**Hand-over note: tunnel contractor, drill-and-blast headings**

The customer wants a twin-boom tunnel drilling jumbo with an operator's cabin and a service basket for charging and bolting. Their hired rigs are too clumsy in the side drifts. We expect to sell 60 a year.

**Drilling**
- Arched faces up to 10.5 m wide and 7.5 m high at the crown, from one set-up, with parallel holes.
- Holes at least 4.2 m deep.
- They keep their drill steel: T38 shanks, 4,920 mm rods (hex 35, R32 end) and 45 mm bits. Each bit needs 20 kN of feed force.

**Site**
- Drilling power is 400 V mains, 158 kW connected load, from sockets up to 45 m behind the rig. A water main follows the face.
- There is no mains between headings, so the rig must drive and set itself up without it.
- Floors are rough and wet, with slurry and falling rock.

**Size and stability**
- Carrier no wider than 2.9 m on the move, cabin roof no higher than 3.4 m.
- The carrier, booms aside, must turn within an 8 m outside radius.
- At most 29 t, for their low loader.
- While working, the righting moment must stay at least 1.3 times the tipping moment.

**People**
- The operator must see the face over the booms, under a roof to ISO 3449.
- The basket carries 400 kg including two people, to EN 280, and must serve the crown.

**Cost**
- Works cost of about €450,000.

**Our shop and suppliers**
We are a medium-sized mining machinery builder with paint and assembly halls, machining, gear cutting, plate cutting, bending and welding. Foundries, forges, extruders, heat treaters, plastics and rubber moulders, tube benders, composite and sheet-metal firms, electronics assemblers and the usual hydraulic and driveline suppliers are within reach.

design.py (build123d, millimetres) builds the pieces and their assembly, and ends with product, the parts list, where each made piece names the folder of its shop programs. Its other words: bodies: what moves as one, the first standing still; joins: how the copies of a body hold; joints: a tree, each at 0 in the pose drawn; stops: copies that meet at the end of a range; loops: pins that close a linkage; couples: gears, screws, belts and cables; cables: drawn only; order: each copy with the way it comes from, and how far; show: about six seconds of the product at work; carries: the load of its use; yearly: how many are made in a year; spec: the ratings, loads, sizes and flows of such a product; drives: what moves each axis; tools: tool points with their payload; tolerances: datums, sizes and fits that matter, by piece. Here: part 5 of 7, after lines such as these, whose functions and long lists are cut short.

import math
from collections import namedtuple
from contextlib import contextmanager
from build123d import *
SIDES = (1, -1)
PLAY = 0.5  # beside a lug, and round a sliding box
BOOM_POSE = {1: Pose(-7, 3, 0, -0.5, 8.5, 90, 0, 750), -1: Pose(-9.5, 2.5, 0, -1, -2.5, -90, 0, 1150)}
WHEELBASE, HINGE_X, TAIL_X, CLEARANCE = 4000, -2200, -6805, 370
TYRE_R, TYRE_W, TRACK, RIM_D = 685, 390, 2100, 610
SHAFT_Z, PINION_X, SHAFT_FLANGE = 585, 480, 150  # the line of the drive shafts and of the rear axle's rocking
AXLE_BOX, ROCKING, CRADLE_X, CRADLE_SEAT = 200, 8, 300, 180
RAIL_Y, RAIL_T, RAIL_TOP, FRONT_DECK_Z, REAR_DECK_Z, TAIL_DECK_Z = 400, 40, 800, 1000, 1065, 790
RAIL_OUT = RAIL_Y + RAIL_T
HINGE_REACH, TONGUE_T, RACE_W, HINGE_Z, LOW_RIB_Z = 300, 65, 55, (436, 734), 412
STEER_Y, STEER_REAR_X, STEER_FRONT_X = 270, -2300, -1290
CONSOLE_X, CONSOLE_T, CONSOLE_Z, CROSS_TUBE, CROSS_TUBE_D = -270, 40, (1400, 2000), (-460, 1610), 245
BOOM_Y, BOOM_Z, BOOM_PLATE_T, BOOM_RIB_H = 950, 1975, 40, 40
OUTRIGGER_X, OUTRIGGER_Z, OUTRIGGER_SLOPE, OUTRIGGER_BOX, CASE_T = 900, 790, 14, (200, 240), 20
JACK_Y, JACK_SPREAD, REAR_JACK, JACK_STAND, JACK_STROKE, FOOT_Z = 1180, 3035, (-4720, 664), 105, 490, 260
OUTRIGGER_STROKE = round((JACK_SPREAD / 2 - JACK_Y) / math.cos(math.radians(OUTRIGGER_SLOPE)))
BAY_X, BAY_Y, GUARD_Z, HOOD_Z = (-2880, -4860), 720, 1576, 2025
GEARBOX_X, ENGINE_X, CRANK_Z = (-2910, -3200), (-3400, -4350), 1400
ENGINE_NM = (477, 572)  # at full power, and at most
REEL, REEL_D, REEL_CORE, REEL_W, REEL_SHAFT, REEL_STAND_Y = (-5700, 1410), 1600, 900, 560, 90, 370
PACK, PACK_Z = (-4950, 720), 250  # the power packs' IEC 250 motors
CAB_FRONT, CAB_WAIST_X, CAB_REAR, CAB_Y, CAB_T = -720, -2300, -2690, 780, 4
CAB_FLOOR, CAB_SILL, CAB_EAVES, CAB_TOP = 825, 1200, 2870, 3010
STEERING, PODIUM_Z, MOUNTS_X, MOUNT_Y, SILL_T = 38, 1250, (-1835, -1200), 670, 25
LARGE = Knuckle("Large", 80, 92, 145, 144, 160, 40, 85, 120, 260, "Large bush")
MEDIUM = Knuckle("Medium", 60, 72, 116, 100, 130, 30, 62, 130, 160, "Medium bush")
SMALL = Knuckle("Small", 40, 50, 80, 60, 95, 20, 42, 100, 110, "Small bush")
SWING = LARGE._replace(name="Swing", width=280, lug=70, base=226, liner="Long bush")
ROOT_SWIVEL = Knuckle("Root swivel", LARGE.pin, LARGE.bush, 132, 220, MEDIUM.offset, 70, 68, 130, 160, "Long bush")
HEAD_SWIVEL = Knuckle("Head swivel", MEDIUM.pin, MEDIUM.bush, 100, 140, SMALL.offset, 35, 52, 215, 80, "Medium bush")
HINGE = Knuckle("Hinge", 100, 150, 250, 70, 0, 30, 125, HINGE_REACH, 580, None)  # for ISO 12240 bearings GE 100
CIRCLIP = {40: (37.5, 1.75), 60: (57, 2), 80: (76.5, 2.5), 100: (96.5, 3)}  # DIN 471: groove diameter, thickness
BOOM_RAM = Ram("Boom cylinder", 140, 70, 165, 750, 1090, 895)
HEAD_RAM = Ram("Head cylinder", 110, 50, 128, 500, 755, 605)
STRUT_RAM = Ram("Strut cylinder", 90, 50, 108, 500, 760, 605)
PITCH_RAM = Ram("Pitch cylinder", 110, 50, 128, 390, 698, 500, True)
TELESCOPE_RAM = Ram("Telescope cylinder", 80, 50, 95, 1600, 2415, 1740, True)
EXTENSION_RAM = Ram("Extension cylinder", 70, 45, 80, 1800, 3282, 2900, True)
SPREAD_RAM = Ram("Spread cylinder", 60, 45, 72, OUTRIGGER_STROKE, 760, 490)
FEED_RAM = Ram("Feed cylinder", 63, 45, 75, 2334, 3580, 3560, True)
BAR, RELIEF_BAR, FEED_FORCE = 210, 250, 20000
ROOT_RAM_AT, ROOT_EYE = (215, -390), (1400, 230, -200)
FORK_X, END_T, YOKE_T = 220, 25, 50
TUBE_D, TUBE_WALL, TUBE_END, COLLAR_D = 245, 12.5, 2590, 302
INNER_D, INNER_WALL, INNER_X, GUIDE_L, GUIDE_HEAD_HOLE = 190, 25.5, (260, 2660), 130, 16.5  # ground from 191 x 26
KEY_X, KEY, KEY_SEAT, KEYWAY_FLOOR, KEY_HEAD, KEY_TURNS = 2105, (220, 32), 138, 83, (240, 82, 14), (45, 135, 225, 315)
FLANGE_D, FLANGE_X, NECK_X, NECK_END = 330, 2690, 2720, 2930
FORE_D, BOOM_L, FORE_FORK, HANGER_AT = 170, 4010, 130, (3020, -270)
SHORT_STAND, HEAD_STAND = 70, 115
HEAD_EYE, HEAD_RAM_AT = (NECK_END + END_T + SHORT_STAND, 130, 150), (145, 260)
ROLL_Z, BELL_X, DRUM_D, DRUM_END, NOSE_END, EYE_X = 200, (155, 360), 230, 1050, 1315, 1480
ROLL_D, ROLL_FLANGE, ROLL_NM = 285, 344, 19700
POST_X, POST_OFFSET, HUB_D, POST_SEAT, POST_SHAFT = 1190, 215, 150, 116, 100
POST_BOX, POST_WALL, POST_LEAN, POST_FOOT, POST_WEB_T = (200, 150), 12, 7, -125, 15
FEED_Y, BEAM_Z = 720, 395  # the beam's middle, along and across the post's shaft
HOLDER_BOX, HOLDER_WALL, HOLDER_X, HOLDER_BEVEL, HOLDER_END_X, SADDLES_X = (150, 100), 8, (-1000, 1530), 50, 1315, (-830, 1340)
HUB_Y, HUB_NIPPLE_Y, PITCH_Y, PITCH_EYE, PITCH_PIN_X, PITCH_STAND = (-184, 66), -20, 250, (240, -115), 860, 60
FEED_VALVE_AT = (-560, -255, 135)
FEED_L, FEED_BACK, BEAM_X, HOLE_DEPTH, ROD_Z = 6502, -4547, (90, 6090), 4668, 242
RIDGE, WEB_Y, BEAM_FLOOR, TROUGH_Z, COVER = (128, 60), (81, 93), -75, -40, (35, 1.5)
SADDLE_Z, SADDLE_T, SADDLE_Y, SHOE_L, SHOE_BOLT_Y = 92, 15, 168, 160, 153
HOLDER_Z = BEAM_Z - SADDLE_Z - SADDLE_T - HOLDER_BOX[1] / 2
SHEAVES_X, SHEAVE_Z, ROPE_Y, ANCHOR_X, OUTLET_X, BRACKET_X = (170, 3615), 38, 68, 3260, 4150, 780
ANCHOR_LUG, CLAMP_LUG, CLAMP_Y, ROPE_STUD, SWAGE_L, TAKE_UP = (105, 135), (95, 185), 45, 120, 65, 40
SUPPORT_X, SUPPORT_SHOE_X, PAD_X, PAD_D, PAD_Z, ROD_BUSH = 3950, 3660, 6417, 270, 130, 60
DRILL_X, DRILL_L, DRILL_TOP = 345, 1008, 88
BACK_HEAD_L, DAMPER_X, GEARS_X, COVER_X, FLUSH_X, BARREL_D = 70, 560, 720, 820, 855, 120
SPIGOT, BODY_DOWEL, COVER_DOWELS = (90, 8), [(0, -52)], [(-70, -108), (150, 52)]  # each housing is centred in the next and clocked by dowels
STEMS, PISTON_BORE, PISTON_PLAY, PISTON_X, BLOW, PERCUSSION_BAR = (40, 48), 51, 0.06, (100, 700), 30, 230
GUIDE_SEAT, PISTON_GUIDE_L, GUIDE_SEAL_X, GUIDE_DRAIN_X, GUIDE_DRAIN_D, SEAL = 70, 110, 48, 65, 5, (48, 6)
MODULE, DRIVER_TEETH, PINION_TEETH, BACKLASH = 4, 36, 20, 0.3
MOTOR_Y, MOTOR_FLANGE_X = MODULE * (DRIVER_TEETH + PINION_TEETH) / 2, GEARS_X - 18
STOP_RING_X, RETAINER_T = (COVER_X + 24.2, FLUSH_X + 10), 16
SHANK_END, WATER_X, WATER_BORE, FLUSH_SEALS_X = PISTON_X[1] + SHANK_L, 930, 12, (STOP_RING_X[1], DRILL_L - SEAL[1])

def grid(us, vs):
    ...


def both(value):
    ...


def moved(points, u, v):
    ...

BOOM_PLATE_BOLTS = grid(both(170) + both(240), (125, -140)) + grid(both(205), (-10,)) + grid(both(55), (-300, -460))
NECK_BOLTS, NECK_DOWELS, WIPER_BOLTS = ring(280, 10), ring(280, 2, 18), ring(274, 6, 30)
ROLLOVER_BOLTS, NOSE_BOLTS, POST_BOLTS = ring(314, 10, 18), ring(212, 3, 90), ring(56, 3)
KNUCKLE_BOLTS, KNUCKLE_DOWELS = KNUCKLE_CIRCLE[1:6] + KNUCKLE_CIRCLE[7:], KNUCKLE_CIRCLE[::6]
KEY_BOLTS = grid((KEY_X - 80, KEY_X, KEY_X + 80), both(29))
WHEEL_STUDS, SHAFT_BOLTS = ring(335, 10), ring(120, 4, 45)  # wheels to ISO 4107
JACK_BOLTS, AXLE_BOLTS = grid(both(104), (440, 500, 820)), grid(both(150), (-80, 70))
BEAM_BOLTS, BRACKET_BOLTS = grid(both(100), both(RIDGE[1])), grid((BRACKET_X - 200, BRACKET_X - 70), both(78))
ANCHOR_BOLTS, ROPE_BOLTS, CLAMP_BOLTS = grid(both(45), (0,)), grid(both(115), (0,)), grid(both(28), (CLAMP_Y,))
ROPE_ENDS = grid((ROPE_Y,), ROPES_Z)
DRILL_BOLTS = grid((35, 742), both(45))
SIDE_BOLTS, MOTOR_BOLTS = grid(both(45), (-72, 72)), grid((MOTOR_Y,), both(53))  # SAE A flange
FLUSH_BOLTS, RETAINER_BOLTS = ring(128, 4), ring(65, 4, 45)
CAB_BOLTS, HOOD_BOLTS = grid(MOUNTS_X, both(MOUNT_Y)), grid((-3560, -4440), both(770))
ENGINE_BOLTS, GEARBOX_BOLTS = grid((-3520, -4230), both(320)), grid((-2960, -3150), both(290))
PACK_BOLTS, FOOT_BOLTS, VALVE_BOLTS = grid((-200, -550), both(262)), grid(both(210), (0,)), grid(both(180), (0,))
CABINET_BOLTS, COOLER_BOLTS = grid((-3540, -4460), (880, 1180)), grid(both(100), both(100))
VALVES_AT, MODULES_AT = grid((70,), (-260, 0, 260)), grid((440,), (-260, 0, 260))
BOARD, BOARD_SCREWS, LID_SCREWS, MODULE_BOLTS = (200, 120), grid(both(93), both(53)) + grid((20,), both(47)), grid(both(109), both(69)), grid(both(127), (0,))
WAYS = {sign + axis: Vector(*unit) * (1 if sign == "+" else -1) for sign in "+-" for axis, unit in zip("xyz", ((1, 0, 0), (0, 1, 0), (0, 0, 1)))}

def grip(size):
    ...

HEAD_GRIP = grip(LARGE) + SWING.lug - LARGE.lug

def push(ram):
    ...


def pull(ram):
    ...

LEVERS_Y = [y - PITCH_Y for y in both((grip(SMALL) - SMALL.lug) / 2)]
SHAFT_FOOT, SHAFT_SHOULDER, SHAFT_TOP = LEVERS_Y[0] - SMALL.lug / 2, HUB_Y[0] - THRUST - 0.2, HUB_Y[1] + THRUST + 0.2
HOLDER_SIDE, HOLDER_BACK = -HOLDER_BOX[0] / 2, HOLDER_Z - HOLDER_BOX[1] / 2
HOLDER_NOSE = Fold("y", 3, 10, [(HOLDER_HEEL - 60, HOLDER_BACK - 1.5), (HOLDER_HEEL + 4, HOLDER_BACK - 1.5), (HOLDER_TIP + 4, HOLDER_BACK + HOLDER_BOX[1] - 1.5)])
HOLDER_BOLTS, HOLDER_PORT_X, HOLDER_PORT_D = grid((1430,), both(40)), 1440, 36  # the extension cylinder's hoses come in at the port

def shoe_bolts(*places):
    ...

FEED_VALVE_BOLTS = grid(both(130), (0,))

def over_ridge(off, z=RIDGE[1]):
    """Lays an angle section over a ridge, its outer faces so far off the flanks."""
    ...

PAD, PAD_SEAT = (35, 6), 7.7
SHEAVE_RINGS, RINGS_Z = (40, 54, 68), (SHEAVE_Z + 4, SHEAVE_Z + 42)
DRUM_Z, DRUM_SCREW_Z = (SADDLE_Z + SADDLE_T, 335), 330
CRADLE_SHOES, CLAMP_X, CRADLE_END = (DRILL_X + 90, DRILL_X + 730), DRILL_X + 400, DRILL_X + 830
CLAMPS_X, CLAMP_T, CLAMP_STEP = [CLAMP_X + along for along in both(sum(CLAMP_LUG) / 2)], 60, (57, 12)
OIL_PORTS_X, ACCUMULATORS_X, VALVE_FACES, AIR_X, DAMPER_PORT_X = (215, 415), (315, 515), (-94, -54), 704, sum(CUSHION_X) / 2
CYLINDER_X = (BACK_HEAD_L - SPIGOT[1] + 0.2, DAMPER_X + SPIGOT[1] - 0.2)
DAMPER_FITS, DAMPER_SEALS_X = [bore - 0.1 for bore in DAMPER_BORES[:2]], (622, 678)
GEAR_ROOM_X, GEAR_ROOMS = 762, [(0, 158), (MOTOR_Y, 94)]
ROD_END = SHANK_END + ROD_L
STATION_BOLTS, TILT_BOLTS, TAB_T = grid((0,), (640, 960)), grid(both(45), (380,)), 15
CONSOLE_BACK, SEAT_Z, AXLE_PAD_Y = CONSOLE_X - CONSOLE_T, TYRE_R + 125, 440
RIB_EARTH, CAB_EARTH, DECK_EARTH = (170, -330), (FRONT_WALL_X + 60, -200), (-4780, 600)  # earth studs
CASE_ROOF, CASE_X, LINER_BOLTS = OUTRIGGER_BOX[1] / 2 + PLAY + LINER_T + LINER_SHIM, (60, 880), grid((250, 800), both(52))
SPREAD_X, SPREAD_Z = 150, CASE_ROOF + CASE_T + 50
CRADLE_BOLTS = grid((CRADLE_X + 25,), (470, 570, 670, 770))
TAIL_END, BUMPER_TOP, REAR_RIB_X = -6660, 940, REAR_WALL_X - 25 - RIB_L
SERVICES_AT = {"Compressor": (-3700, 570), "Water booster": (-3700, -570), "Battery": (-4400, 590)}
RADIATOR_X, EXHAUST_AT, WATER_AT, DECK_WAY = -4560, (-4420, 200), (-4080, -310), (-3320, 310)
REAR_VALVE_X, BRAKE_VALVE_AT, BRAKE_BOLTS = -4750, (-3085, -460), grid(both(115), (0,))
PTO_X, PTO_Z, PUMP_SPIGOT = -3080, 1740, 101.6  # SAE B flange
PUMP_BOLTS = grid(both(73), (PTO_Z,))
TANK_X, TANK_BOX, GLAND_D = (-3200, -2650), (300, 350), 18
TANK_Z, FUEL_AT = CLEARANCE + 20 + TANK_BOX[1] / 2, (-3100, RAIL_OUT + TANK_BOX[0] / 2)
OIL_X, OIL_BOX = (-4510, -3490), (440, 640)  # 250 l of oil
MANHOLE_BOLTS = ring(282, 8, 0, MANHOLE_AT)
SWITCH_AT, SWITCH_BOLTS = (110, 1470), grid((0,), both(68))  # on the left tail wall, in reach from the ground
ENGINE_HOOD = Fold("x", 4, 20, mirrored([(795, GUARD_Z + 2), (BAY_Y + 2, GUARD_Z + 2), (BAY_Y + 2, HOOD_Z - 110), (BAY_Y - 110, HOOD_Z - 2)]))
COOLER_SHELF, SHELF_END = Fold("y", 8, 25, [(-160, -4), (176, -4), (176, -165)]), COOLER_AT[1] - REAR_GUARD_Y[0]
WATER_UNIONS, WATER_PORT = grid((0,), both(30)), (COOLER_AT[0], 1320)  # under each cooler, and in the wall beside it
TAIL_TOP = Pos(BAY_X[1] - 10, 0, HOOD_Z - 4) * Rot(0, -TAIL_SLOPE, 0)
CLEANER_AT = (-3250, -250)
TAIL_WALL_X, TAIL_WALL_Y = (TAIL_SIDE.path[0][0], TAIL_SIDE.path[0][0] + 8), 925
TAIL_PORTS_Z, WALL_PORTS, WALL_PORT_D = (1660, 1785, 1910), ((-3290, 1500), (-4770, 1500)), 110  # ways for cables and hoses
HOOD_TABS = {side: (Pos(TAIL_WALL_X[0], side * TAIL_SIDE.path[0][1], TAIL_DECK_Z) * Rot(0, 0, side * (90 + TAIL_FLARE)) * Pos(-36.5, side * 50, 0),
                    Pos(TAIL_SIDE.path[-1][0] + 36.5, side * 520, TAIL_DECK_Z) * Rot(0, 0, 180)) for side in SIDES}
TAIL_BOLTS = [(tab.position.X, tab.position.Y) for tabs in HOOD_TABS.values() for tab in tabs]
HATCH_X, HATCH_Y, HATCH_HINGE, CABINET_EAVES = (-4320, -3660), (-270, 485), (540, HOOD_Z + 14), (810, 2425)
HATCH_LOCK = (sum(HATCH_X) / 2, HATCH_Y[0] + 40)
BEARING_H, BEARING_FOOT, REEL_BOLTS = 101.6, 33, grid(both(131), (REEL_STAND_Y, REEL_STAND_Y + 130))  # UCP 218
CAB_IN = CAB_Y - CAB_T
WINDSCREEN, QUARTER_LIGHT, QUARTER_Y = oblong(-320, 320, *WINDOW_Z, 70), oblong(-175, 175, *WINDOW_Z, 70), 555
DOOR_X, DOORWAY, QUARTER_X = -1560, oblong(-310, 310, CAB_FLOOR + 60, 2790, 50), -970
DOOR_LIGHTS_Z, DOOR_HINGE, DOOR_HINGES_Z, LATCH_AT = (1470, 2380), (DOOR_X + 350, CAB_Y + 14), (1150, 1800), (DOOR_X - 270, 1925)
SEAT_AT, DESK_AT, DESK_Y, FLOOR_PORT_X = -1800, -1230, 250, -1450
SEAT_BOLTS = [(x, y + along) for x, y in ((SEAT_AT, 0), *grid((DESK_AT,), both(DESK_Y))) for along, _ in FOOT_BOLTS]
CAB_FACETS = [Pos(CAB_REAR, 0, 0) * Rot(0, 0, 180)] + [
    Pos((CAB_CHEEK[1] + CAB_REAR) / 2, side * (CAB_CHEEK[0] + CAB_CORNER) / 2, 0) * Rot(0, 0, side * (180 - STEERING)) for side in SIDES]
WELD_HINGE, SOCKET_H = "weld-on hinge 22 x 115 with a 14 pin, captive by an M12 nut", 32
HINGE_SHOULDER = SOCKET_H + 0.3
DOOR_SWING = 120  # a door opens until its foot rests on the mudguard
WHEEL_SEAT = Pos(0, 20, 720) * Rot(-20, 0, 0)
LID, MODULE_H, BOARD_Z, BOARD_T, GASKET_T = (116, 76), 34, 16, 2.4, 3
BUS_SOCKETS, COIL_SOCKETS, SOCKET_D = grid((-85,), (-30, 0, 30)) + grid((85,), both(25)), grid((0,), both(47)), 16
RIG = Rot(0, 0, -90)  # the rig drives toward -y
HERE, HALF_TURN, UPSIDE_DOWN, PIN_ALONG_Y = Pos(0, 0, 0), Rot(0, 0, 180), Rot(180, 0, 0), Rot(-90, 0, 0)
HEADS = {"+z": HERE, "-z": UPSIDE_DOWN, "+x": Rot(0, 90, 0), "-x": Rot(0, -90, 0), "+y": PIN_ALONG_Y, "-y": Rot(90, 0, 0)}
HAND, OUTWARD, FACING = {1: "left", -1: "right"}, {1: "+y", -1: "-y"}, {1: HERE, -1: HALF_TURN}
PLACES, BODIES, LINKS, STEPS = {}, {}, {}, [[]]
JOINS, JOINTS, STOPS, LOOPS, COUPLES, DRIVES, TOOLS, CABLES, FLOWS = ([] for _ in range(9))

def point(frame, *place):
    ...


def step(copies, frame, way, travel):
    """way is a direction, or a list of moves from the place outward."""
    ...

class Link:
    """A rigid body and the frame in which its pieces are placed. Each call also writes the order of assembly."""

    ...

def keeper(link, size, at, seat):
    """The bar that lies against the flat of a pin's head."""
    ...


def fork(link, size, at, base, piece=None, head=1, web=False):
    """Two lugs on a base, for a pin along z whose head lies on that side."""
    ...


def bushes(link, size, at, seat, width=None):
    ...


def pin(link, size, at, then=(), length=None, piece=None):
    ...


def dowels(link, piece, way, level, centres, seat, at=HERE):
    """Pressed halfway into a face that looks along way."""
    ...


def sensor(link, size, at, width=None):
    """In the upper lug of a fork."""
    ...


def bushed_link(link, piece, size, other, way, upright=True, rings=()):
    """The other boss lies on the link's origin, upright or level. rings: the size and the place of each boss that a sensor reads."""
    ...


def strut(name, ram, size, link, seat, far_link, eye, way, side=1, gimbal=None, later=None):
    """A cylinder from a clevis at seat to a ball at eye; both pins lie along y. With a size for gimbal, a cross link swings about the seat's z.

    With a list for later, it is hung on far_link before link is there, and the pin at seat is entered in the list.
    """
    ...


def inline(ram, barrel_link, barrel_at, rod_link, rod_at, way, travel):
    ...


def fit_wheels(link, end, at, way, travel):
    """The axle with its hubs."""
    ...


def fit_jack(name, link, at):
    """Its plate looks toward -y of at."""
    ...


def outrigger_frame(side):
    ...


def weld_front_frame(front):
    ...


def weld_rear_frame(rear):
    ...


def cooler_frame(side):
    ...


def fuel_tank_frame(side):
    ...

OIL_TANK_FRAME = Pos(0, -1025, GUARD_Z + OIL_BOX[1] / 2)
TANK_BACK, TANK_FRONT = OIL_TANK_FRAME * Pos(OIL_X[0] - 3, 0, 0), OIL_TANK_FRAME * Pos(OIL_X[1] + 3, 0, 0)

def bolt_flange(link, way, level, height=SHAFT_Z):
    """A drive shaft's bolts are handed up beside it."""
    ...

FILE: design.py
def fit_driveline(rear, rails):
    axle = rear.hinge("rear axle rocking", Pos(-WHEELBASE, 0, SHAFT_Z), "+x", 0, both(ROCKING), holds_by="load")
    with rear.group("rear axle", "-z", 600):
        hubs = fit_wheels(axle, "Rear", Pos(0, 0, TYRE_R - SHAFT_Z), "-z", 100)
        for end in SIDES:
            at = Pos(-WHEELBASE, 0, 0) * FACING[end]
            with rear.group(f"axle cradle {'fore' if end > 0 else 'aft'}", "+x", 250, at):
                rear.put("Cradle bush", at * Pos(CRADLE_X, 0, SHAFT_Z) * HEADS["-x"], press=rear.put("Axle cradle", at))
    for side, rail in zip(SIDES, rails):
        rear.bolts("M24x80", OUTWARD[side], side * RAIL_OUT, [(end * x - WHEELBASE, z) for end in SIDES for x, z in CRADLE_BOLTS])
        STOPS.append({"joint": axle.axis, "at": side * ROCKING, "between": ["Rear axle-1", rail]})
    rear.put("Transmission", travel=1700)
    rear.bolts("M20x40", "+z", REAR_DECK_Z + 25, GEARBOX_BOLTS)
    rear.put("Carrier pump", way="-x")
    rear.bolts("M12x35", "-x", PTO_X - 14, PUMP_BOLTS, kind="Cap screw")
    step([rear.copy("Slip sleeve", Pos(PINION_X - WHEELBASE, 0, SHAFT_Z)), axle.copy("Slip stub", Pos(PINION_X, 0, 0))], RIG, "-z", 300)
    bolt_flange(rear, "-x", GEARBOX_X[1] - 12)
    bolt_flange(axle, "+x", PINION_X + 12, 0)
    crank = rear.hinge("crankshaft", Pos(ENGINE_X[0], 0, CRANK_Z), "+x")
    engine = [rear.copy("Diesel engine"), crank.copy("Crankshaft", Pos(-ENGINE_X[0], 0, 0))]
    step(engine, RIG, "+z", 1000)
    crank.driven(engine, ENGINE_NM[0], 2300 * 6, False, ENGINE_NM[1])
    rear.bolts("M20x40", "+z", REAR_DECK_Z + 25, ENGINE_BOLTS)
    rear.put("Radiator", Pos(RADIATOR_X, 0, REAR_DECK_Z), travel=1000)
    rear.bolts("M12x25", "+z", REAR_DECK_Z + 12, grid((RADIATOR_X,), both(420)))
    for piece, (x, y) in SERVICES_AT.items():
        for side in SIDES[:1 + (piece == "Battery")]:
            bolt_down(rear, piece, Pos(x, side * y, REAR_DECK_Z), FOOT_BOLTS)
    x, y = SERVICES_AT["Battery"]
    rear.put("Battery fuse", Pos(x, y, REAR_DECK_Z), travel=30, clamp="Battery-1")
    rear.put("Battery fuse", Pos(x, 100 - y, REAR_DECK_Z) * HALF_TURN, travel=30, clamp="Battery-2")
    bolt_down(rear, "Brake valve", Pos(*BRAKE_VALVE_AT, REAR_DECK_Z), BRAKE_BOLTS)
    bolt_down(rear, "Rear valve", Pos(REAR_VALVE_X, 0, REAR_DECK_Z) * Rot(0, 0, 90), VALVE_BOLTS)
    return hubs


def bolt_down(link, piece, at, pattern):
    link.put(piece, at)
    link.bolts("M12x30", "+z", 15, pattern, at)


def fit_reel(rear):
    at = Pos(REEL[0], 0, REEL[1])
    reel = rear.hinge("cable reel", at, "+y")
    with rear.group("cable reel", "+z", 1500):
        with reel.group("reel weldment"):
            core = reel.put("Reel core")
            flanges = [reel.put("Reel flange", Pos(0, side * (REEL_W / 2 + 4), 0), OUTWARD[side], weld=core) for side in SIDES]
            shaft = reel.put("Reel shaft", way="+y", travel=800, weld=flanges)
        STEPS[-1].append({"put": [reel.copy("Trailing cable")], "in_place": "wound"})
        for side in SIDES:
            rear.put("Pillow block", at * FACING[side], "+y", 200)
        motor = [rear.copy("Reel motor", at * HALF_TURN), reel.copy("Reel motor sleeve", HALF_TURN, press=shaft)]
        step(motor, RIG, "-y", 100)
        rear.put("Slip ring", at, "+y")
    for side in SIDES:
        rear.bolts("M20x50", "+z", BEARING_FOOT - BEARING_H, REEL_BOLTS, at * FACING[side])
    reel.driven(motor, 900, 60)


def locked_by(name, frame):
    """The words of a hinge that the next lock holds shut against a frame."""
    return {"holds_by": [f"Lock cam-{len(PLACES.get('Lock cam', ())) + 1}", frame], "after": {name + " handle": 90}}


def fit_lock(name, leaf, at, axis):
    case = leaf.copy("Lock case", at)
    handle = leaf.hinge(name + " handle", at, axis, 0, (0, 90), holds_by=[case, case.replace("Lock case", "Door handle")])
    step([case, handle.copy("Door handle")], handle.frame, "+z", 30)
    leaf.fasten("Lock nut", "-z", -CAB_T, at=at)
    handle.put("Lock cam", way="-z", travel=20)
    handle.bolts("M6x10", "-z", -17.2, [(0, 0)])


def hang_hatch(rear, hood):
    name, axis = "engine hatch", Plane((0, *HATCH_HINGE), WAYS["+y"], WAYS["+x"]).location
    reach = Vector(CABINET_EAVES) - Vector(HATCH_HINGE)
    opened = round(90 + math.degrees(math.atan2(reach.X, reach.Y) + math.asin(10 / reach.length)), 2)
    hatch = rear.hinge(name, Pos(sum(HATCH_X) / 2, *HATCH_HINGE), "-x", 0, (0, opened), **locked_by(name, hood))
    hatch.frame = RIG
    hinges = [axis * Pos(0, 0, x - SOCKET_H / 2) for x in (HATCH_X[0] + 110, HATCH_X[1] - 110)]
    for at in hinges:
        rear.put("Hinge post", at, "+y", weld=hood)
    with hatch.group(name, [(48, 0, 0), (0, 0, 100)]):
        leaf = hatch.put("Engine hatch")
        for at in hinges:
            hatch.put("Hinge socket", at, "+x", weld=leaf)
    for at in hinges:
        rear.fasten("Hinge nut", "+z", HINGE_SHOULDER, at=at)
    fit_lock(name, hatch, Pos(*HATCH_LOCK, HOOD_Z + CAB_T) * Rot(0, 0, 90), "+z")
    STOPS.extend({"joint": hatch.axis, "at": at, "between": [leaf, other]} for at, other in ((0, hood), (opened, "Switch cabinet-1")))


def fit_hoods(rear):
    cleaner = Pos(*CLEANER_AT, HOOD_Z)
    with rear.group("engine hood", "+z", 900):
        hang_hatch(rear, rear.put("Engine hood"))
        rear.put("Air cleaner", cleaner)
        rear.bolts("M12x20", "-z", -ENGINE_HOOD.thickness, FOOT_BOLTS, cleaner)
    rear.bolts("M10x20", "+z", GUARD_Z + ENGINE_HOOD.thickness, HOOD_BOLTS)
    with rear.group("tail hood", "+z", 1500):
        sides = [rear.put(f"{HAND[side].capitalize()} tail side") for side in SIDES]
        for side, seat in zip(SIDES, sides):
            for at in HOOD_TABS[side]:
                rear.put("Hood tab", at, "-x", weld=seat)
        rear.put("Tail lid", TAIL_TOP, weld=sides)
    rear.bolts("M12x35", "-z", TAIL_DECK_Z - 20, TAIL_BOLTS)


def build_rear(front, rear):
    with rear.group("rear frame"):
        rails, tongues = weld_rear_frame(rear)
    rear.bolts("M10x16", "+z", RAIL_TOP, moved([RIB_EARTH], REAR_RIB_X, 0))
    rear.bolts("M10x16", "+z", REAR_DECK_Z, [DECK_EARTH])
    for at, eye in tongues[:2]:
        bushes(rear, SMALL, at, eye, SMALL.width - 10)
    for at, eye in tongues[2:]:
        step([rear.copy("Hinge race", at, press=eye), front.copy("Hinge ball", at)], RIG * at, "+z", 80)
    for side in SIDES:
        number, fuel = 1 + (side < 0), Pos(FUEL_AT[0], side * FUEL_AT[1], 0)
        for x, z in (*WALL_PORTS, WATER_PORT):
            rear.put("Wall grommet", Pos(x, side * (BAY_Y + 6), z) * HEADS[OUTWARD[side]], travel=12, press=f"Wheel wall-{number}")
        for z in TAIL_PORTS_Z:
            rear.put("Wall grommet", Pos(TAIL_WALL_X[1], side * TAIL_WALL_Y, z) * HEADS["+x"], travel=12, press=f"Tail wall-{number}")
        rear.put("Small grommet", fuel * Pos(0, 0, TANK_Z + TANK_BOX[1] / 2), travel=12, press=f"Fuel tank-{number}")
        rear.put("Small grommet", fuel * Pos(0, 0, REAR_DECK_Z), travel=12, press="Engine deck-1")
        fit_jack(f"{HAND[side]} rear jack", rear, Pos(REAR_JACK[0], side * REAR_JACK[1], 0) * FACING[side])
    for piece in ("Tank gasket", "Tank lid"):
        rear.put(piece, TANK_FRONT, "+x")
    rear.bolts("M10x25", "+x", 28 + 0.8 * GASKET_T, MANHOLE_BOLTS, TANK_FRONT)
    rear.fasten("Level gauge", "-y", -OIL_BOX[0] / 2, [(OIL_X[0] + 110, 220)], OIL_TANK_FRAME)
    switch = Pos(TAIL_WALL_X[1], TAIL_WALL_Y + SWITCH_AT[0], SWITCH_AT[1])
    rear.put("Battery switch", switch, "+y", 300)
    rear.bolts("M8x20", "+x", 12, SWITCH_BOLTS, switch)
    hubs = fit_driveline(rear, rails)
    for side in SIDES:
        pack = Pos(PACK[0], side * PACK[1], TAIL_DECK_Z)
        rear.put("Power pack", pack, OUTWARD[side], 800)
        rear.bolts("M20x45", "+z", 25, PACK_BOLTS, pack)
        rear.put("Filler cap", fuel_tank_frame(side) * Pos(TANK_X[1] - 110, 0, TANK_BOX[1] / 2))
        rear.put("Work lamp", Pos(TAIL_END - 110, side * 380, BUMPER_TOP + TAB_T) * HALF_TURN)
    rear.put("Filler cap", OIL_TANK_FRAME * Pos(OIL_X[0] + 110, 0, OIL_BOX[1] / 2))
    fit_reel(rear)
    fit_hoods(rear)
    for side in SIDES:
        rear.put("Oil cooler", cooler_frame(side), travel=900)
        rear.bolts("M12x25", "-z", -COOLER_SHELF.thickness, COOLER_BOLTS, cooler_frame(side))
    rear.put("Switch cabinet")
    rear.bolts("M10x25", "+z", GUARD_Z + 8, CABINET_BOLTS)
    return hubs


def fit_outrigger(front, side):
    at, name = outrigger_frame(side), f"{HAND[side]} outrigger"
    beam = front.slide(name, at, "+x", 0, (0, OUTRIGGER_STROKE))
    jack, ram = at.inverse() * Pos(OUTRIGGER_X, side * JACK_Y, 0) * FACING[side], Pos(SPREAD_X, 0, SPREAD_Z)
    for turn in (HERE, UPSIDE_DOWN):
        for piece in ("Liner shim", "Outrigger liner"):
            front.put(piece, at * turn, "+x", 1000)
        front.bolts("M12x30", "+z", CASE_ROOF + CASE_T, LINER_BOLTS, at * turn)
    beam.driven(inline(SPREAD_RAM, front, at * ram, beam, ram, "+x", 100), push(SPREAD_RAM), 100)
    front.fasten("Cylinder nut", "-x", -END_T, at=at * ram)
    with beam.group(name, "+x", 1000):
        box = beam.put("Outrigger beam")
        beam.put("Spread bracket", Pos(SPREAD_X + SPREAD_RAM.closed, 0, 0), weld=box)
        beam.put("Jack plate", jack, "+y", weld=box)
    beam.fasten("Cylinder nut", "+x", SPREAD_RAM.closed + END_T, at=ram, travel=43)
    fit_jack(f"{HAND[side]} front jack", beam, jack)


def fit_module(front, number, at):
    with front.group(f"valve driver {number}", "+z", 300):
        front.put("Module base", at)
        step([front.copy("Board spacer", at * Pos(x, y, 0)) for x, y in BOARD_SCREWS], RIG, "+z", 20)
        with front.group(f"driver board {number}"):
            board = front.put("Driver board", at * Pos(0, 0, BOARD_Z))
            for piece, (x, y) in grid(["Bus socket"], BUS_SOCKETS) + grid(["Coil socket"], COIL_SOCKETS):
                front.put(piece, at * Pos(x, y, 0), solder=board)
        front.bolts("M3x16", "+z", BOARD_Z + BOARD_T, BOARD_SCREWS, at, "Cap screw")
        front.put("Module gasket", at)
        front.put("Module cover", at)
        front.bolts("M5x40", "+z", 8 + MODULE_H, LID_SCREWS, at, "Cap screw")
    front.bolts("M8x20", "+z", 8, MODULE_BOLTS, at)


def glaze(link, piece, at, wall):
    link.put(piece, at, "+x", glue=wall)
    link.put(piece + " rubber", at, "+x", 20, glue=wall)

def fit_cabin(front):
    step([front.copy("Cab mount", Pos(x, y, 0)) for x, y in CAB_BOLTS], RIG, "+z", 50)
    lamps = [Pos(CAB_FRONT + 186, side * 480, CAB_TOP - 30) for side in SIDES]
    floods = [Pos(CAB_FRONT + 210, side * 930, CAB_TOP) for side in SIDES]
    with front.group("cabin", "+z", 1500):
        with front.group("cabin shell"):
            floor = front.put("Cab floor")
            front.put("Cab podium", weld=floor)
            sills = {side: front.put("Cab sill", Pos(0, side * MOUNT_Y, 0), weld=floor) for side in SIDES}
            walls = {side: front.put("Cab side", Pos(0, side * (CAB_Y - CAB_T / 2), 0), OUTWARD[side], weld=[floor, sills[side]]) for side in SIDES}
            pillars = [front.put("Cab pillar", Pos(x, side * (CAB_IN - 30), 0), OUTWARD[-side], weld=[sills[side], walls[side]]) for x in (-1200, -1930) for side in SIDES]
            face = front.put("Cab front", way="+x", weld=walls.values())
            soffit = front.put("Cab soffit", way="-x", weld=floor)
            back = front.put("Cab back", way="-x", weld=[soffit, *walls.values()])
            ceiling = front.put("Roof plate", Pos(0, 0, CAB_EAVES), weld=[face, back, *walls.values(), *pillars])
            band, brow = front.put("Roof band", weld=ceiling), front.put("Roof brow", weld=ceiling)
            roof = front.put("Roof plate", Pos(0, 0, CAB_TOP - 6), weld=[band, brow])
            for side, lamp, flood in zip(SIDES, lamps, floods):
                front.put("Lamp tab", lamp, "+x", weld=brow)
                front.put("Flood arm", flood * Rot(0, 0, side * 40), weld=roof)
                for z in DOOR_HINGES_Z:
                    front.put("Hinge post", Pos(DOOR_HINGE[0], side * DOOR_HINGE[1], z), OUTWARD[side], weld=walls[side])
        front.put("Wall grommet", Pos(FLOOR_PORT_X, 0, CAB_FLOOR + 6), travel=12, press=floor)
        glaze(front, "Windscreen", Pos(CAB_FRONT, 0, 0), face)
        for facet in CAB_FACETS:
            glaze(front, "Quarter light", facet * Pos(CAB_T / 2, 0, 0), back)
        for side in SIDES:
            glaze(front, "Quarter light", Pos(CAB_FRONT, side * QUARTER_Y, 0), face)
            glaze(front, "Quarter light", Pos(QUARTER_X, side * CAB_Y, 0) * Rot(0, 0, 90 * side), walls[side])
        for lamp, flood in zip(lamps, floods):
            front.put("Work lamp", lamp * Pos(0, 0, -TAB_T) * UPSIDE_DOWN)
            front.put("Flood lamp", flood, "-z")
            front.bolts("M16x40", "+z", 15, [(0, 0)], flood)
    for x, y in CAB_BOLTS:
        bolt_in_cabin(front, "M16x80", x, y, CAB_FLOOR + 6 + SILL_T)
    for piece, x, y, side in (("Seat", SEAT_AT, 0, 1), ("Control desk", DESK_AT, -DESK_Y, -1), ("Driving column", DESK_AT, DESK_Y, 1)):
        at = Pos(x, y, PODIUM_Z) * Rot(0, 0, 90)
        unit = [front.copy(piece, at)]
        if piece == "Driving column":
            unit.append(front.hinge("steering wheel", at * WHEEL_SEAT, "+z").copy("Steering wheel"))
        step(unit, RIG, [(0, 0, 70), (0, side * 475 - y, 0), (DOOR_X + 30 - x, 0, 0), (0, side * 900, 0)], 0)
    for x, y in SEAT_BOLTS:
        bolt_in_cabin(front, "M12x25", x, y, PODIUM_Z + 15)
    for side in SIDES:
        hang_door(front, side)


def bolt_in_cabin(front, size, x, y, z):
    side = math.copysign(1, y)
    front.bolts(size, "+z", z, [(x, y)], then=[(0, 0, 60), (DOOR_X - x, 0, 0), (0, side * 1100, 0)])


def hang_door(front, side):
    name, middle, skin = f"{HAND[side]} door", DOOR_X - DOOR_HINGE[0], side * (CAB_Y + CAB_T - DOOR_HINGE[1])
    axis = Pos(DOOR_HINGE[0], side * DOOR_HINGE[1], 0)
    door = front.hinge(name, axis, "-z" if side > 0 else "+z", 0, (0, DOOR_SWING), **locked_by(name, f"Cab side-{1 + (side < 0)}"))
    with door.group(name, [(0, 0, 48), (18, 0, 0), (0, side * 700, 0)]):
        leaf = door.put("Door", Pos(-DOOR_HINGE[0], skin - side * CAB_T / 2, 0))
        for z in DOOR_HINGES_Z:
            door.put("Hinge socket", Pos(0, 0, z), OUTWARD[side], weld=leaf)
        for z in DOOR_LIGHTS_Z:
            glaze(door, "Door light", Pos(middle, skin, z) * Rot(0, 0, 90 * side), leaf)
        fit_lock(name, door, Pos(LATCH_AT[0] - DOOR_HINGE[0], skin, LATCH_AT[1]) * HEADS[OUTWARD[side]], "+z" if side > 0 else "-z")
    for z in DOOR_HINGES_Z:
        front.fasten("Hinge nut", "+z", z + HINGE_SHOULDER, at=axis)


def build_carrier():
    front = Link("front frame", RIG)
    rear = front.hinge("steering", Pos(HINGE_X, 0, SHAFT_Z), "+z", 0, both(STEERING))
    rear.frame = RIG
    with front.group("front frame"):
        weld_front_frame(front)
    front.bolts("M10x16", "+z", RAIL_TOP, [CAB_EARTH])
    hubs = [fit_wheels(front, "Front", Pos(0, 0, TYRE_R), "-z", 600)]
    for side in SIDES:
        front.bolts("M24x65", "-z", SEAT_Z - 35, moved(AXLE_BOLTS, 0, AXLE_PAD_Y), FACING[side])
        fit_outrigger(front, side)
    cardan = Pos(HINGE_X, 0, SHAFT_Z)
    step([front.copy("Front shaft", cardan), rear.copy("Middle shaft", cardan)], RIG, "-x", 2000)
    bolt_flange(front, "-x", -PINION_X - 12)
    pins = []
    for side in SIDES:
        seat, eye = (Pos(x, side * STEER_Y, SHAFT_Z) * Rot(90, 0, 0) for x in (STEER_REAR_X, STEER_FRONT_X))
        ram = strut(f"{HAND[side]} steering", STRUT_RAM, SMALL, rear, seat, front, eye, "-x", later=pins)
    with rear.group("rear carrier", "-x", 1000):
        hubs.append(build_rear(front, rear))
    for z, turn in zip(HINGE_Z, (UPSIDE_DOWN, HERE)):
        pin(front, HINGE, Pos(HINGE_X, 0, z) * HALF_TURN * turn)
    bolt_flange(rear, "+x", GEARBOX_X[0] + 12)
    for place in pins:
        pin(*place)
    for number, side in enumerate(SIDES, 1):
        STOPS.append({"joint": rear.axis, "at": -side * STEERING, "between": [f"Steering stop-{number + 2}", f"Steering stop-{number}"]})
    rear.driven(ram, (push(STRUT_RAM) + pull(STRUT_RAM)) * STEER_Y / 1000, 12)
    for number, (valve, module) in enumerate(zip(VALVES_AT, MODULES_AT), 1):
        bolt_down(front, "Valve bank", Pos(*valve, FRONT_DECK_Z), VALVE_BOLTS)
        fit_module(front, number, Pos(*module, FRONT_DECK_Z))
    fit_cabin(front)
    for side in SIDES:
        front.put("Work lamp", Pos(620, side * (RAIL_OUT + 110), 930))
        for pair in hubs:
            step([pair[side].copy(piece, FACING[side]) for piece in ("Rim", "Tyre")], RIG, OUTWARD[side], 500)
            pair[side].fasten("Wheel nut", "+y", 45, WHEEL_STUDS, FACING[side], 200)
    return front, rear


# ---------------------------------------------------------------- booms


def boom_root(front, name, y, swing, lift, lift_span):
    """The plate on the console, and the cross link on which a boom swings and lifts."""
    at = Pos(CONSOLE_X + BOOM_PLATE_T + LARGE.stand, y, BOOM_Z)
    seats = {side: at * Pos(ROOT_SWIVEL.stand - LARGE.stand, side * ROOT_RAM_AT[0], ROOT_RAM_AT[1]) for side in SIDES}
    with front.group(name + " plate", "+x", 300):
        plate = front.put("Boom plate", at)
        front.put("Hose bulkhead", at, weld=plate)
        ribs = front.put("Boom ribs", at, "+x", weld=plate)
        fork(front, SWING, at, ribs)
        for seat in seats.values():
            fork(front, ROOT_SWIVEL, seat, ribs)
    front.bolts("M24x80", "+x", -LARGE.stand, BOOM_PLATE_BOLTS, at)
    link = front.hinge(name + " swing", at, "+z", swing, (-45, 45))
    bushed_link(link, "Swing link", LARGE, SWING, "+x", rings=[(SWING, HERE), (LARGE, Pos(LARGE.offset, 0, 0) * HEADS["-y"])])
    pin(front, SWING, at)
    link.sensor = sensor(front, SWING, at)
    return link, link.hinge(name + " lift", Pos(LARGE.offset, 0, 0), "-y", lift, lift_span), seats


def root_tripod(front, name, link, boom, seats, eye):
    """Equal strokes of the two cylinders lift the boom, opposite ones swing it; each drive names only one of them"""
    pin(boom, LARGE, PIN_ALONG_Y * HALF_TURN)
    boom.sensor = sensor(boom, LARGE, HALF_TURN * PIN_ALONG_Y)
    rams = [strut(f"{name} root {HAND[side]}", BOOM_RAM, MEDIUM, front, seats[side], boom, Pos(eye[0], side * eye[1], eye[2]), (0.1, 0, -1), side, ROOT_SWIVEL) for side in SIDES]
    link.driven(rams[0], (push(BOOM_RAM) + pull(BOOM_RAM)) * ROOT_RAM_AT[0] / 1000, 10)
    boom.driven(rams[1], -2 * push(BOOM_RAM) * ROOT_RAM_AT[1] / 1000, 8)


def build_telescope(name, side, boom, inner):
    with boom.group(name + " boom tube"):
        shell = boom.put("Boom tube")
        yoke = boom.put("Root yoke", way="+x", travel=1100, weld=shell)
        gussets = [boom.put("Yoke gusset", Rot(turn, 0, 0), "-z", weld=[shell, yoke]) for turn in both(45)]
        boom.put("Guide housing", way="+x", travel=700, weld=[shell, *gussets])
        boom.put("Boom collar", way="+x", weld=shell)
        boom.put("Hose saddle", Pos(1330, 0, 0) * FACING[side], weld=shell)
        fork(boom, LARGE, HALF_TURN * PIN_ALONG_Y, boom.put("Root plate", way="-x", weld=shell), "Root cheek", -1)
        for hand in SIDES:
            fork(boom, MEDIUM, Pos(ROOT_EYE[0], hand * ROOT_EYE[1], ROOT_EYE[2]) * HALF_TURN * PIN_ALONG_Y, yoke, head=-hand)
    bottom = Pos(FORK_X + END_T, 0, 0)
    inner.driven(inline(TELESCOPE_RAM, boom, bottom, inner, bottom, "+x", 2500), push(TELESCOPE_RAM), 200)
    boom.fasten("Cylinder nut", "-x", FORK_X)
    mouth, tail = TUBE_END - GUIDE_L / 2, INNER_X[0] + GUIDE_L / 2
    with inner.group(name + " telescope", "+x", 2400):
        with inner.group(name + " inner tube"):
            core = inner.put("Inner tube")
            flange = inner.put("Inner flange", way="+x", weld=core)
        dowels(inner, "Large dowel", "+x", FLANGE_X, NECK_DOWELS, flange)
        for piece, at in (("Wiper ring", HERE), ("Wiper", HERE), ("Guide bush", Pos(mouth, 0, 0))):
            boom.put(piece, at, "-x", 2300)
        inner.put("Guide bush", Pos(tail, 0, 0), "-x", 150)
        for turn in (HERE, UPSIDE_DOWN):
            inner.bolts("M10x20", "+y", INNER_D / 2, [(tail, 0)], turn, "Cap screw")
    for turn in (HERE, UPSIDE_DOWN):
        boom.bolts("M12x25", "+z", TUBE_D / 2, [(mouth, 0)], turn)
    for turn in KEY_TURNS:
        boom.put("Guide key", Rot(turn, 0, 0))
        boom.bolts("M12x30", "+z", KEY_SEAT + KEY_HEAD[2], KEY_BOLTS, Rot(turn, 0, 0))
    boom.bolts("M10x30", "+x", TUBE_END + 15, WIPER_BOLTS, singly=True)
    inner.fasten("Cylinder nut", "+x", FLANGE_X)
    with inner.group(name + " fore boom", "+x", 200):
        neck = inner.put("Boom neck", way="+x", weld=inner.put("Neck flange"))
        yoke = inner.put("Head yoke", way="+x", weld=neck)
        for turn in both(40):
            inner.put("Neck gusset", Rot(turn, 0, 0), weld=[neck, yoke])
        fore = inner.put("Fore tube", way="+x", weld=yoke)
        for hand in SIDES:
            fork(inner, SMALL, Pos(HEAD_EYE[0], hand * HEAD_EYE[1], HEAD_EYE[2]) * PIN_ALONG_Y, yoke, "Short lug", hand)
        inner.put("Hose hanger", way="-z", weld=fore)
        inner.put("Hose hoop", way="+x", travel=500, weld=fore)
        fork(inner, LARGE, Pos(BOOM_L, 0, 0) * PIN_ALONG_Y, inner.put("Fore plate", way="+x", weld=fore), "Fore cheek")
    inner.bolts("M20x55", "+x", NECK_X, NECK_BOLTS, kind="Cap screw", singly=True)


def build_head(name, pose, inner):
    """The root's tripod upside down; the controller keeps the feed parallel from the four angle sensors."""
    wrist = Pos(BOOM_L, 0, 0)
    link = inner.hinge(name + " head tilt", wrist, "-y", pose.tilt, (-70, 45))
    head = link.hinge(name + " head swing", Pos(LARGE.offset, 0, 0), "+z", pose.head_swing, (-45, 45))
    seats = {side: Pos(HEAD_STAND - HEAD_SWIVEL.stand, side * HEAD_RAM_AT[0], HEAD_RAM_AT[1]) * HALF_TURN for side in SIDES}
    bushed_link(link, "Large link", LARGE, LARGE, "+x", False, [(LARGE, PIN_ALONG_Y), (LARGE, Pos(LARGE.offset, 0, 0))])
    pin(inner, LARGE, wrist * PIN_ALONG_Y)
    inner.sensor = sensor(inner, LARGE, wrist * PIN_ALONG_Y)
    pins = []
    rams = [strut(f"{name} head {HAND[side]}", HEAD_RAM, SMALL, head, seats[side], inner, Pos(HEAD_EYE[0], side * HEAD_EYE[1], HEAD_EYE[2]) * HALF_TURN, "+x", -side, HEAD_SWIVEL, pins)
            for side in SIDES]
    with head.group(name + " head", "+x", 300):
        plate = head.put("Head plate")
        head.put("Bell flange", Pos(0, 0, ROLL_Z), "+x", weld=head.put("Head bell", way="+x", weld=plate))
        head.put("Head crown", HALF_TURN * Pos(0, 0, (LARGE.width + SWING.lug) / 2 + PLAY), "+x", weld=plate)
        keeper(head, LARGE, HALF_TURN * UPSIDE_DOWN, head.put("Head cheek", HALF_TURN * Pos(0, 0, (LARGE.lug - grip(LARGE)) / 2), "+x", weld=plate))
        for seat in seats.values():
            fork(head, HEAD_SWIVEL, seat, plate, web=True)
    pin(head, LARGE, HALF_TURN * UPSIDE_DOWN, length=HEAD_GRIP, piece="Head pin")
    head.sensor = sensor(head, SWING, HALF_TURN, LARGE.width)
    for place in pins:
        pin(*place)
    link.driven(rams[0], 2 * pull(HEAD_RAM) * HEAD_RAM_AT[1] / 1000, 8)
    head.driven(rams[1], (push(HEAD_RAM) + pull(HEAD_RAM)) * HEAD_RAM_AT[0] / 1000, 10)
    return head


def build_rollover(name, side, pose, head):
    axis = Pos(0, 0, ROLL_Z)
    roll = head.hinge(name + " rollover", axis, "+x", pose.roll, (-180, 180))
    parts = [head.copy("Rollover housing", axis), roll.copy("Rollover shaft")]
    step(parts, head.frame, "+x", 250)
    head.bolts("M16x55", "+x", BELL_X[1] + 35, ROLLOVER_BOLTS, axis, "Cap screw")
    roll.driven(parts, ROLL_NM, 30)
    dowels(roll, "Large dowel", "+x", DRUM_END - 3, KNUCKLE_DOWELS, parts[1])
    post, pivot = Pos(POST_X, 0, 0) * FACING[side] * Rot(-POST_LEAN, 0, 0), Pos(POST_X, side * FEED_Y, -POST_OFFSET)
    with roll.group(name + " knuckle", "+x", 200):
        nose = roll.put("Knuckle tube")
        roll.put("Knuckle flange", way="-x", weld=nose)
        webs = [roll.put("Knuckle web", post * Pos(x, 0, 0), "-z", 150, weld=nose) for x in both((POST_BOX[0] + POST_WEB_T) / 2)]
        column = roll.put("Post tube", post, "-z", 200, weld=webs)
        roll.put("Post foot", post, "-y", weld=column)
        lever = roll.put("Pitch lever", pivot * Pos(0, side * LEVERS_Y[0], 0), OUTWARD[side], weld=column)
        shaft = roll.put("Post shaft", pivot * FACING[side], "+y", weld=lever)
        roll.put("Pitch lever", pivot * Pos(0, side * LEVERS_Y[1], 0), OUTWARD[side], 320, weld=shaft)
        keeper(roll, SMALL, pivot * Pos(PITCH_EYE[0], -side * PITCH_Y, PITCH_EYE[1]) * HEADS[OUTWARD[-side]], lever)
    roll.bolts("M20x50", "+x", DRUM_END + END_T, KNUCKLE_BOLTS, kind="Cap screw")
    with roll.group(name + " knuckle cap", "+x", 100):
        roll.put("Hose eye", way="+x", weld=roll.put("Knuckle cap"))
    roll.bolts("M8x20", "+x", NOSE_END + 8, NOSE_BOLTS)
    return roll, pivot


def fit_shoes(link, places, at=HERE):
    """A shoe with its pad on each side, under a saddle."""
    for x in places:
        for turn in FACING.values():
            seat = at * Pos(x, 0, 0) * turn
            with link.group(f"shoe {len(PLACES.get('Slide shoe', ())) + 1}", "+y", 40, seat):
                link.put("Slide shoe", seat)
                link.put("Slide pad", seat * over_ridge(PAD_SEAT), "+x", SHOE_L + 5)
                link.bolts("M8x35", "+y", SADDLE_Y, [(0, RIDGE[1])], seat)
    link.bolts("M12x35", "+z", SADDLE_Z + SADDLE_T, shoe_bolts(*places), at)


SADDLE_FRAMES = [Pos(x, 0, BEAM_Z) * UPSIDE_DOWN for x in SADDLES_X]


def build_holder(name, side, pose, roll, pivot):
    holder = roll.hinge(name + " feed pitch", pivot, "-y", pose.pitch, (-3, 90))
    hand, pin_at = FACING[side], Pos(PITCH_PIN_X, -side * PITCH_Y, HOLDER_Z) * HALF_TURN
    level = Pos(0, 0, HOLDER_Z) * (HERE if side > 0 else UPSIDE_DOWN)
    x, y, z = FEED_VALVE_AT
    valve = Pos(x, side * y, z) * UPSIDE_DOWN
    with holder.group(name + " holder", OUTWARD[side], 300):
        with holder.group(name + " holder weldment"):
            spine = holder.put("Holder tube")
            holder.put("Holder end", way="+x", travel=350, weld=spine)
            bracket = holder.put("Pitch bracket", level, "-y", weld=spine)
            eye = holder.put("Pitch tongue", pin_at * PIN_ALONG_Y, "+x", weld=bracket)
            holder.put("Guard rail", level, "-z", weld=[spine, bracket])
            holder.put("Valve guard", valve, weld=holder.put("Valve shelf", Pos(x, 0, 0) * hand, "-y", weld=spine))
            for saddle_at in SADDLE_FRAMES:
                holder.put("Holder saddle", saddle_at, "-z", weld=spine)
            hub = holder.put("Holder hub", hand, "-y", 200, weld=[holder.put("Holder web", turn, "-z", weld=spine) for turn in FACING.values()])
        for end, way in zip(HUB_Y, ("-y", "+y")):
            holder.put("Post bush", hand * Pos(0, end, 0) * HEADS[way], press=hub)
        holder.put("Grease nipple", hand * Pos(0, HUB_NIPPLE_Y, -HUB_D / 2) * UPSIDE_DOWN, travel=10)
        bushes(holder, SMALL, pin_at * PIN_ALONG_Y, eye, SMALL.width - 10)
        holder.put("Feed valve", valve, "-x", 280)
        holder.bolts("M12x30", "+z", 15, FEED_VALVE_BOLTS, valve)
    roll.put("Post cap", pivot * hand, "+y")
    roll.bolts("M16x40", "+y", SHAFT_TOP + 15, POST_BOLTS, pivot * hand)
    ram = strut(name + " pitch", PITCH_RAM, SMALL, holder, pin_at, roll, pivot * Pos(PITCH_EYE[0], -side * PITCH_Y, PITCH_EYE[1]) * HALF_TURN, "-z", side)
    near, far = Vector(PITCH_EYE), Vector(PITCH_PIN_X, HOLDER_Z)
    holder.driven(ram, pull(PITCH_RAM) * near.cross(far).length / (far - near).length / 1000, 12)
    return holder


def build_drill(name, cradle):
    """Returns the drill string's link."""
    at = Pos(DRILL_X, 0, ROD_Z)
    string = cradle.hinge(name + " rotation", at, "+x")
    pinion = cradle.hinge(name + " pinion", at * Pos(0, MOTOR_Y, 0), "+x", 180 / PINION_TEETH)
    piston = cradle.slide(name + " percussion", at, "-x", 0, (0, BLOW + SPIGOT[1]))  # the oil turns it round 8 short of the back head
    with cradle.group(name + " rock drill", "+z", 100):
        housing = cradle.put("Gear housing", at)
        cradle.put("Chuck bush", at * Pos(GEAR_ROOM_X, 0, 0) * HEADS["+x"], press=housing)
        dowels(cradle, "Small dowel", "-x", GEARS_X, BODY_DOWEL, housing, at)
        dowels(cradle, "Small dowel", "+x", COVER_X, COVER_DOWELS, housing, at)
        motor = [cradle.copy("Rotation motor", at), pinion.copy("Rotation shaft")]
        step(motor, cradle.frame, "-x", 120)
        cradle.bolts("M12x35", "-x", MOTOR_FLANGE_X, MOTOR_BOLTS, at, "Cap screw")
        gears = [pinion.put("Pinion", way="+x"), string.put("Driver gear", way="+x", travel=120)]
        string.put("Shank", way="+x", travel=160)
        with cradle.group(name + " gear cover", "+x", 350):
            cradle.put("Chuck bush", at * Pos(COVER_X, 0, 0) * HEADS["-x"], press=cradle.put("Gear cover", at))
        with cradle.group(name + " flushing head", "+x", 320):
            nose = cradle.put("Flushing head", at)
            for x, way in zip(FLUSH_SEALS_X, ("-x", "+x")):
                cradle.put("Flushing seal", at * Pos(x, 0, 0), way, 20, press=nose)
            cradle.put("Stop ring", at, "-x", 20)
            cradle.put("Seal retainer", at, "+x", 20)
            cradle.bolts("M6x25", "+x", DRILL_L + RETAINER_T, RETAINER_BOLTS, at, "Cap screw")
        cradle.bolts("M10x70", "+x", FLUSH_X + 45, FLUSH_BOLTS, at, "Cap screw")
        with cradle.group(name + " damper", "-x", 200):
            damper = cradle.put("Damper housing", at)
            with cradle.group(name + " damper piston", "-x", 200):
                cradle.put("Damper piston", at)
                for piece, x in zip(("Damper stem seal", "Damper collar seal"), DAMPER_SEALS_X):
                    STEPS[-1].append({"put": [cradle.copy(piece, at * Pos(x, 0, 0))], "in_place": "opened"})
            cradle.put("Damper liner", at, "-x", press=damper)
        with cradle.group(name + " percussion", "-x", 200):
            barrel = cradle.put("Percussion cylinder", at)
            dowels(cradle, "Small dowel", "-x", BACK_HEAD_L, BODY_DOWEL, barrel, at)
            hammer = piston.put("Impact piston", way="+x", travel=500)
            for end, x, turn in zip(("Rear", "Front"), CYLINDER_X, (HERE, HALF_TURN)):
                seat = at * Pos(x, 0, 0) * turn
                with cradle.group(f"{name} {end.lower()} piston guide", "-x", 260, seat):
                    cradle.put(end + " piston guide", seat, press=barrel)
                    STEPS[-1].append({"put": [cradle.copy(end + " guide seal", seat * Pos(GUIDE_SEAL_X, 0, 0))], "in_place": "opened"})
        cradle.put("Back head", at, "-x")
        cradle.put("Breather", at, "-x")
        cradle.put("Percussion valve", at, "-y")
        cradle.fasten("Hollow bolt", "-y", VALVE_FACES[0], grid(OIL_PORTS_X, (0,)), at, 70)
        cradle.fasten("Accumulator", "-y", VALVE_FACES[0], grid(ACCUMULATORS_X, (0,)), at)
        cradle.fasten("Accumulator", "-y", VALVE_FACES[1], [(DAMPER_PORT_X, 0)], at)
        cradle.fasten("Side bolt", "-x", -20, SIDE_BOLTS, at, 900)
        cradle.fasten("Stud nut", "-x", 0, SIDE_BOLTS, at)
    cradle.bolts("M16x35", "-z", SADDLE_Z, moved(DRILL_BOLTS, DRILL_X, 0))
    COUPLES.append({"follows": pinion.axis, "drive": string.axis, "ratio": -DRIVER_TEETH / PINION_TEETH, "between": gears})
    string.driven(motor, 700, 1440, False)
    thrust = math.pi / 4 * (STEMS[1] ** 2 - STEMS[0] ** 2) / 10
    piston.driven([barrel, hammer], thrust * PERCUSSION_BAR, 10000, False, thrust * RELIEF_BAR)
    for x, stem in zip(OIL_PORTS_X, STEMS):
        FLOWS.append({"of": "oil", "bar": PERCUSSION_BAR, "in": point(cradle.frame * at, x, VALVE_FACES[1], 0), "out": point(cradle.frame * at, x, 0, -(stem + PISTON_BORE) / 4)})
    FLOWS.append({"of": "water", "bar": 15, "in": point(string.frame, WATER_X, 0, 49), "out": point(string.frame, ROD_END + 72, 0, 0)})
    return string


def fit_sheave(name, runner, barrel, x):
    at = Pos(x, 0, 0)
    sheave = runner.hinge(name + " sheave", at, "+z")
    with sheave.group(name + " sheave", "+z", 100):
        wheel = sheave.put("Rope sheave")
        step([sheave.copy("Sheave outer ring", press=wheel), runner.copy("Sheave inner ring", at)], sheave.frame, "+z", 50)
    runner.put("Small circlip", at * Pos(0, 0, RINGS_Z[1] + 0.35), travel=15, snap=barrel)


def fit_rod_bush(link, x):
    at = Pos(x, 0, ROD_Z) * HEADS["-x"]
    link.put("Medium circlip", at * Pos(0, 0, -END_T - 0.35 - CIRCLIP[ROD_BUSH][1]), "-z", 12, snap=link.put("Rod bush", at))


def fit_rope_end(link, at, lug, way, spare=0):
    """Two ropes' studs through the lug on that side of at, each with its nut and lock nut. Where thread is left to spare, the two clamp the lug between them."""
    outward, inward = ("+x", "-x")[::way]
    if spare:
        link.fasten("Anchor nut", outward, way * lug[1], ROPE_ENDS, at, 20)
    link.fasten("Rope terminal", outward, way * (lug[1] + spare), ROPE_ENDS, at, ROPE_STUD + 5)
    for count in range(1 if spare else 2):
        link.fasten("Anchor nut", inward, way * (lug[0] - count * 10.8), ROPE_ENDS, at, 65)

def build_feed(name, side, pose, holder):
    beam = holder.slide(name + " feed extension", Pos(FEED_BACK, 0, BEAM_Z), "+x", pose.extension, (0, EXTENSION_RAM.stroke))
    cradle = beam.slide(name + " drill travel", HERE, "+x", 0, (0, HOLE_DEPTH))
    runner = beam.slide(name + " feed cylinder", HERE, "+x", 0, (0, FEED_RAM.stroke))
    (anchor, outlet), top = (Pos(x, 0, 0) * FACING[-side] for x in (ANCHOR_X, OUTLET_X)), SADDLE_Z + SADDLE_T
    bottom = Pos(BRACKET_X, 0, HOLDER_Z - BEAM_Z)
    pusher = inline(EXTENSION_RAM, beam, bottom, holder, Pos(HOLDER_END_X - EXTENSION_RAM.closed, 0, HOLDER_Z), "-x", 2700)
    holder.fasten("Cylinder nut", "+x", HOLDER_END_X + END_T, [(0, HOLDER_Z)], travel=320)
    holder.put("Holder nose", way="-z")
    holder.bolts("M8x20", "-z", HOLDER_BACK - HOLDER_NOSE.thickness, HOLDER_BOLTS)
    with beam.group(name + " feed", "+z", 100):
        beam.put("Feed beam")
        for turn in (HERE, UPSIDE_DOWN):
            for z in both(RIDGE[1]):
                beam.put("Rail cover", turn * over_ridge(COVER[1], z), "+x", 6050)
        beam.put("Beam end", way="-x")
        beam.bolts("M16x50", "-x", BEAM_X[0] - 20, BEAM_BOLTS)
        ram = inline(FEED_RAM, runner, HERE, beam, HERE, "+x", 6100)
        beam.fasten("Cylinder nut", "-x", BEAM_X[0] - 20)
        with beam.group(name + " rope anchor", "+z", 150):
            beam.put("Rope anchor", anchor)
            for way in SIDES:
                fit_rope_end(beam, anchor, ANCHOR_LUG, way, TAKE_UP)
        beam.bolts("M12x35", "+y", WEB_Y[1], ROPE_BOLTS, anchor)
        for title, at in ((" hose anchor", anchor), (" hose outlet", outlet)):
            with beam.group(name + title, "+y", 100, at):
                beam.put("Hose anchor", at, "+y", weld=beam.put("Anchor foot", at))
            beam.bolts("M12x45", "+y", WEB_Y[1] + 12, ANCHOR_BOLTS, at)
        beam.fasten("Anchor nut", "-y", WEB_Y[0], ANCHOR_BOLTS, outlet, 25)
        fit_sheave(name + " rear", runner, ram[0], SHEAVES_X[0])
        with runner.group(name + " drum saddle", "+x", 6100):
            runner.put("Drum saddle")
            fit_shoes(runner, [SHEAVES_X[0] + 20])
        runner.hinge(name + " hose drum", Pos(SHEAVES_X[0], 0, 0), "+z").put("Hose drum")
        runner.put("Drum axle", Pos(SHEAVES_X[0], 0, 0), travel=250)
        runner.bolts("M20x280", "+z", DRUM_SCREW_Z, [(SHEAVES_X[0], 0)], kind="Cap screw")
        with cradle.group(name + " cradle", "+x", 5900):
            cradle.put("Cradle")
            fit_shoes(cradle, CRADLE_SHOES)
            for x in CLAMPS_X:
                cradle.put("Rope clamp", Pos(x, 0, 0) * FACING[side], "-z")
                cradle.bolts("M16x50", "+z", top, CLAMP_BOLTS, Pos(x, 0, 0) * FACING[side])
            for way in SIDES:
                fit_rope_end(cradle, Pos(CLAMP_X, 0, 0) * FACING[side], CLAMP_LUG, way)
            string = build_drill(name, cradle)
        fit_sheave(name + " front", runner, ram[0], SHEAVES_X[1])
        with runner.group(name + " rod support", "+x", 2600):
            runner.put("Rod support", weld=runner.put("Support saddle"))
            fit_rod_bush(runner, SUPPORT_X)
            fit_shoes(runner, [SUPPORT_SHOE_X])
        runner.bolts("M20x45", "+z", top, [(SHEAVES_X[1], 0)])
        with beam.group(name + " nose", "+x", 100):
            flange = beam.put("Nose flange")
            web = beam.put("Nose web", way="+x", weld=flange)
            cheeks = [beam.put("Nose cheek", Pos(0, hand * 66, 0), OUTWARD[hand], weld=[flange, web]) for hand in SIDES]
            for at, seat in zip((Pos(0, 72, 0), Pos(0, -72, 0) * UPSIDE_DOWN, Pos(0, 0, 40) * PIN_ALONG_Y), (*cheeks, web)):
                beam.put("Nose gusset", at, "+y", weld=[flange, seat])
            plate = beam.put("Pad plate", way="+x", weld=cheeks)
            fit_rod_bush(beam, PAD_X)
            beam.put("Front pad", way="+x", glue=plate)
        for hand in SIDES:
            beam.bolts("M16x50", "+x", BEAM_X[1] + 20, [(y, z) for y, z in BEAM_BOLTS if y * hand > 0], then=[(0, hand * 150, 0)])
        string.put("Coupling", way="+x")
        string.put("Drill rod", way="+x", travel=5100)
        bit = string.put("Drill bit", way="+x", travel=200)
    for saddle_at in SADDLE_FRAMES:
        fit_shoes(holder, [0], saddle_at)
    with beam.group(name + " extension bracket", [(-100, 0, 0), (0, 0, -200)]):
        foot = beam.put("Bracket foot")
        face = beam.put("Bracket face", way="-z", weld=foot)
        for hand in SIDES:
            beam.put("Bracket gusset", Pos(0, hand * 48, 0), "-z", weld=[foot, face])
    beam.fasten("Cylinder nut", "-x", -END_T, at=bottom)
    beam.bolts("M12x40", "-z", BEAM_FLOOR - 20, BRACKET_BOLTS)
    # The ropes draw the cradle at twice the cylinder's speed, with half its force
    COUPLES.append({"follows": cradle.axis, "drive": runner.axis, "ratio": 2, "cable": True})
    beam.driven(pusher[::-1], pull(EXTENSION_RAM), 200)
    runner.driven(ram[::-1], 2 * FEED_FORCE, 250)
    TOOLS.append({"on": bit, "at": point(string.frame, ROD_END + 75, 0, 0), "payload_kg": 50})
    return beam, runner, cradle


def build_drill_boom(front, side):
    """The ranges are each joint's own; the control keeps the three booms off each other and off the carrier.

    On level ground the head reaches the floor before the boom comes down to the outrigger.
    """
    name, pose = HAND[side], BOOM_POSE[side]
    link, boom, seats = boom_root(front, name, side * BOOM_Y, pose.swing, pose.lift, (-45, 70))
    inner = boom.slide(name + " telescope", HERE, "+x", pose.telescope, (0, TELESCOPE_RAM.stroke))
    with boom.group(name + " boom", "+x", 400):
        build_telescope(name, side, boom, inner)
    root_tripod(front, name, link, boom, seats, ROOT_EYE)
    head = build_head(name, pose, inner)
    roll, pivot = build_rollover(name, side, pose, head)
    holder = build_holder(name, side, pose, roll, pivot)
    return (boom, inner, head, roll, holder, *build_feed(name, side, pose, holder))
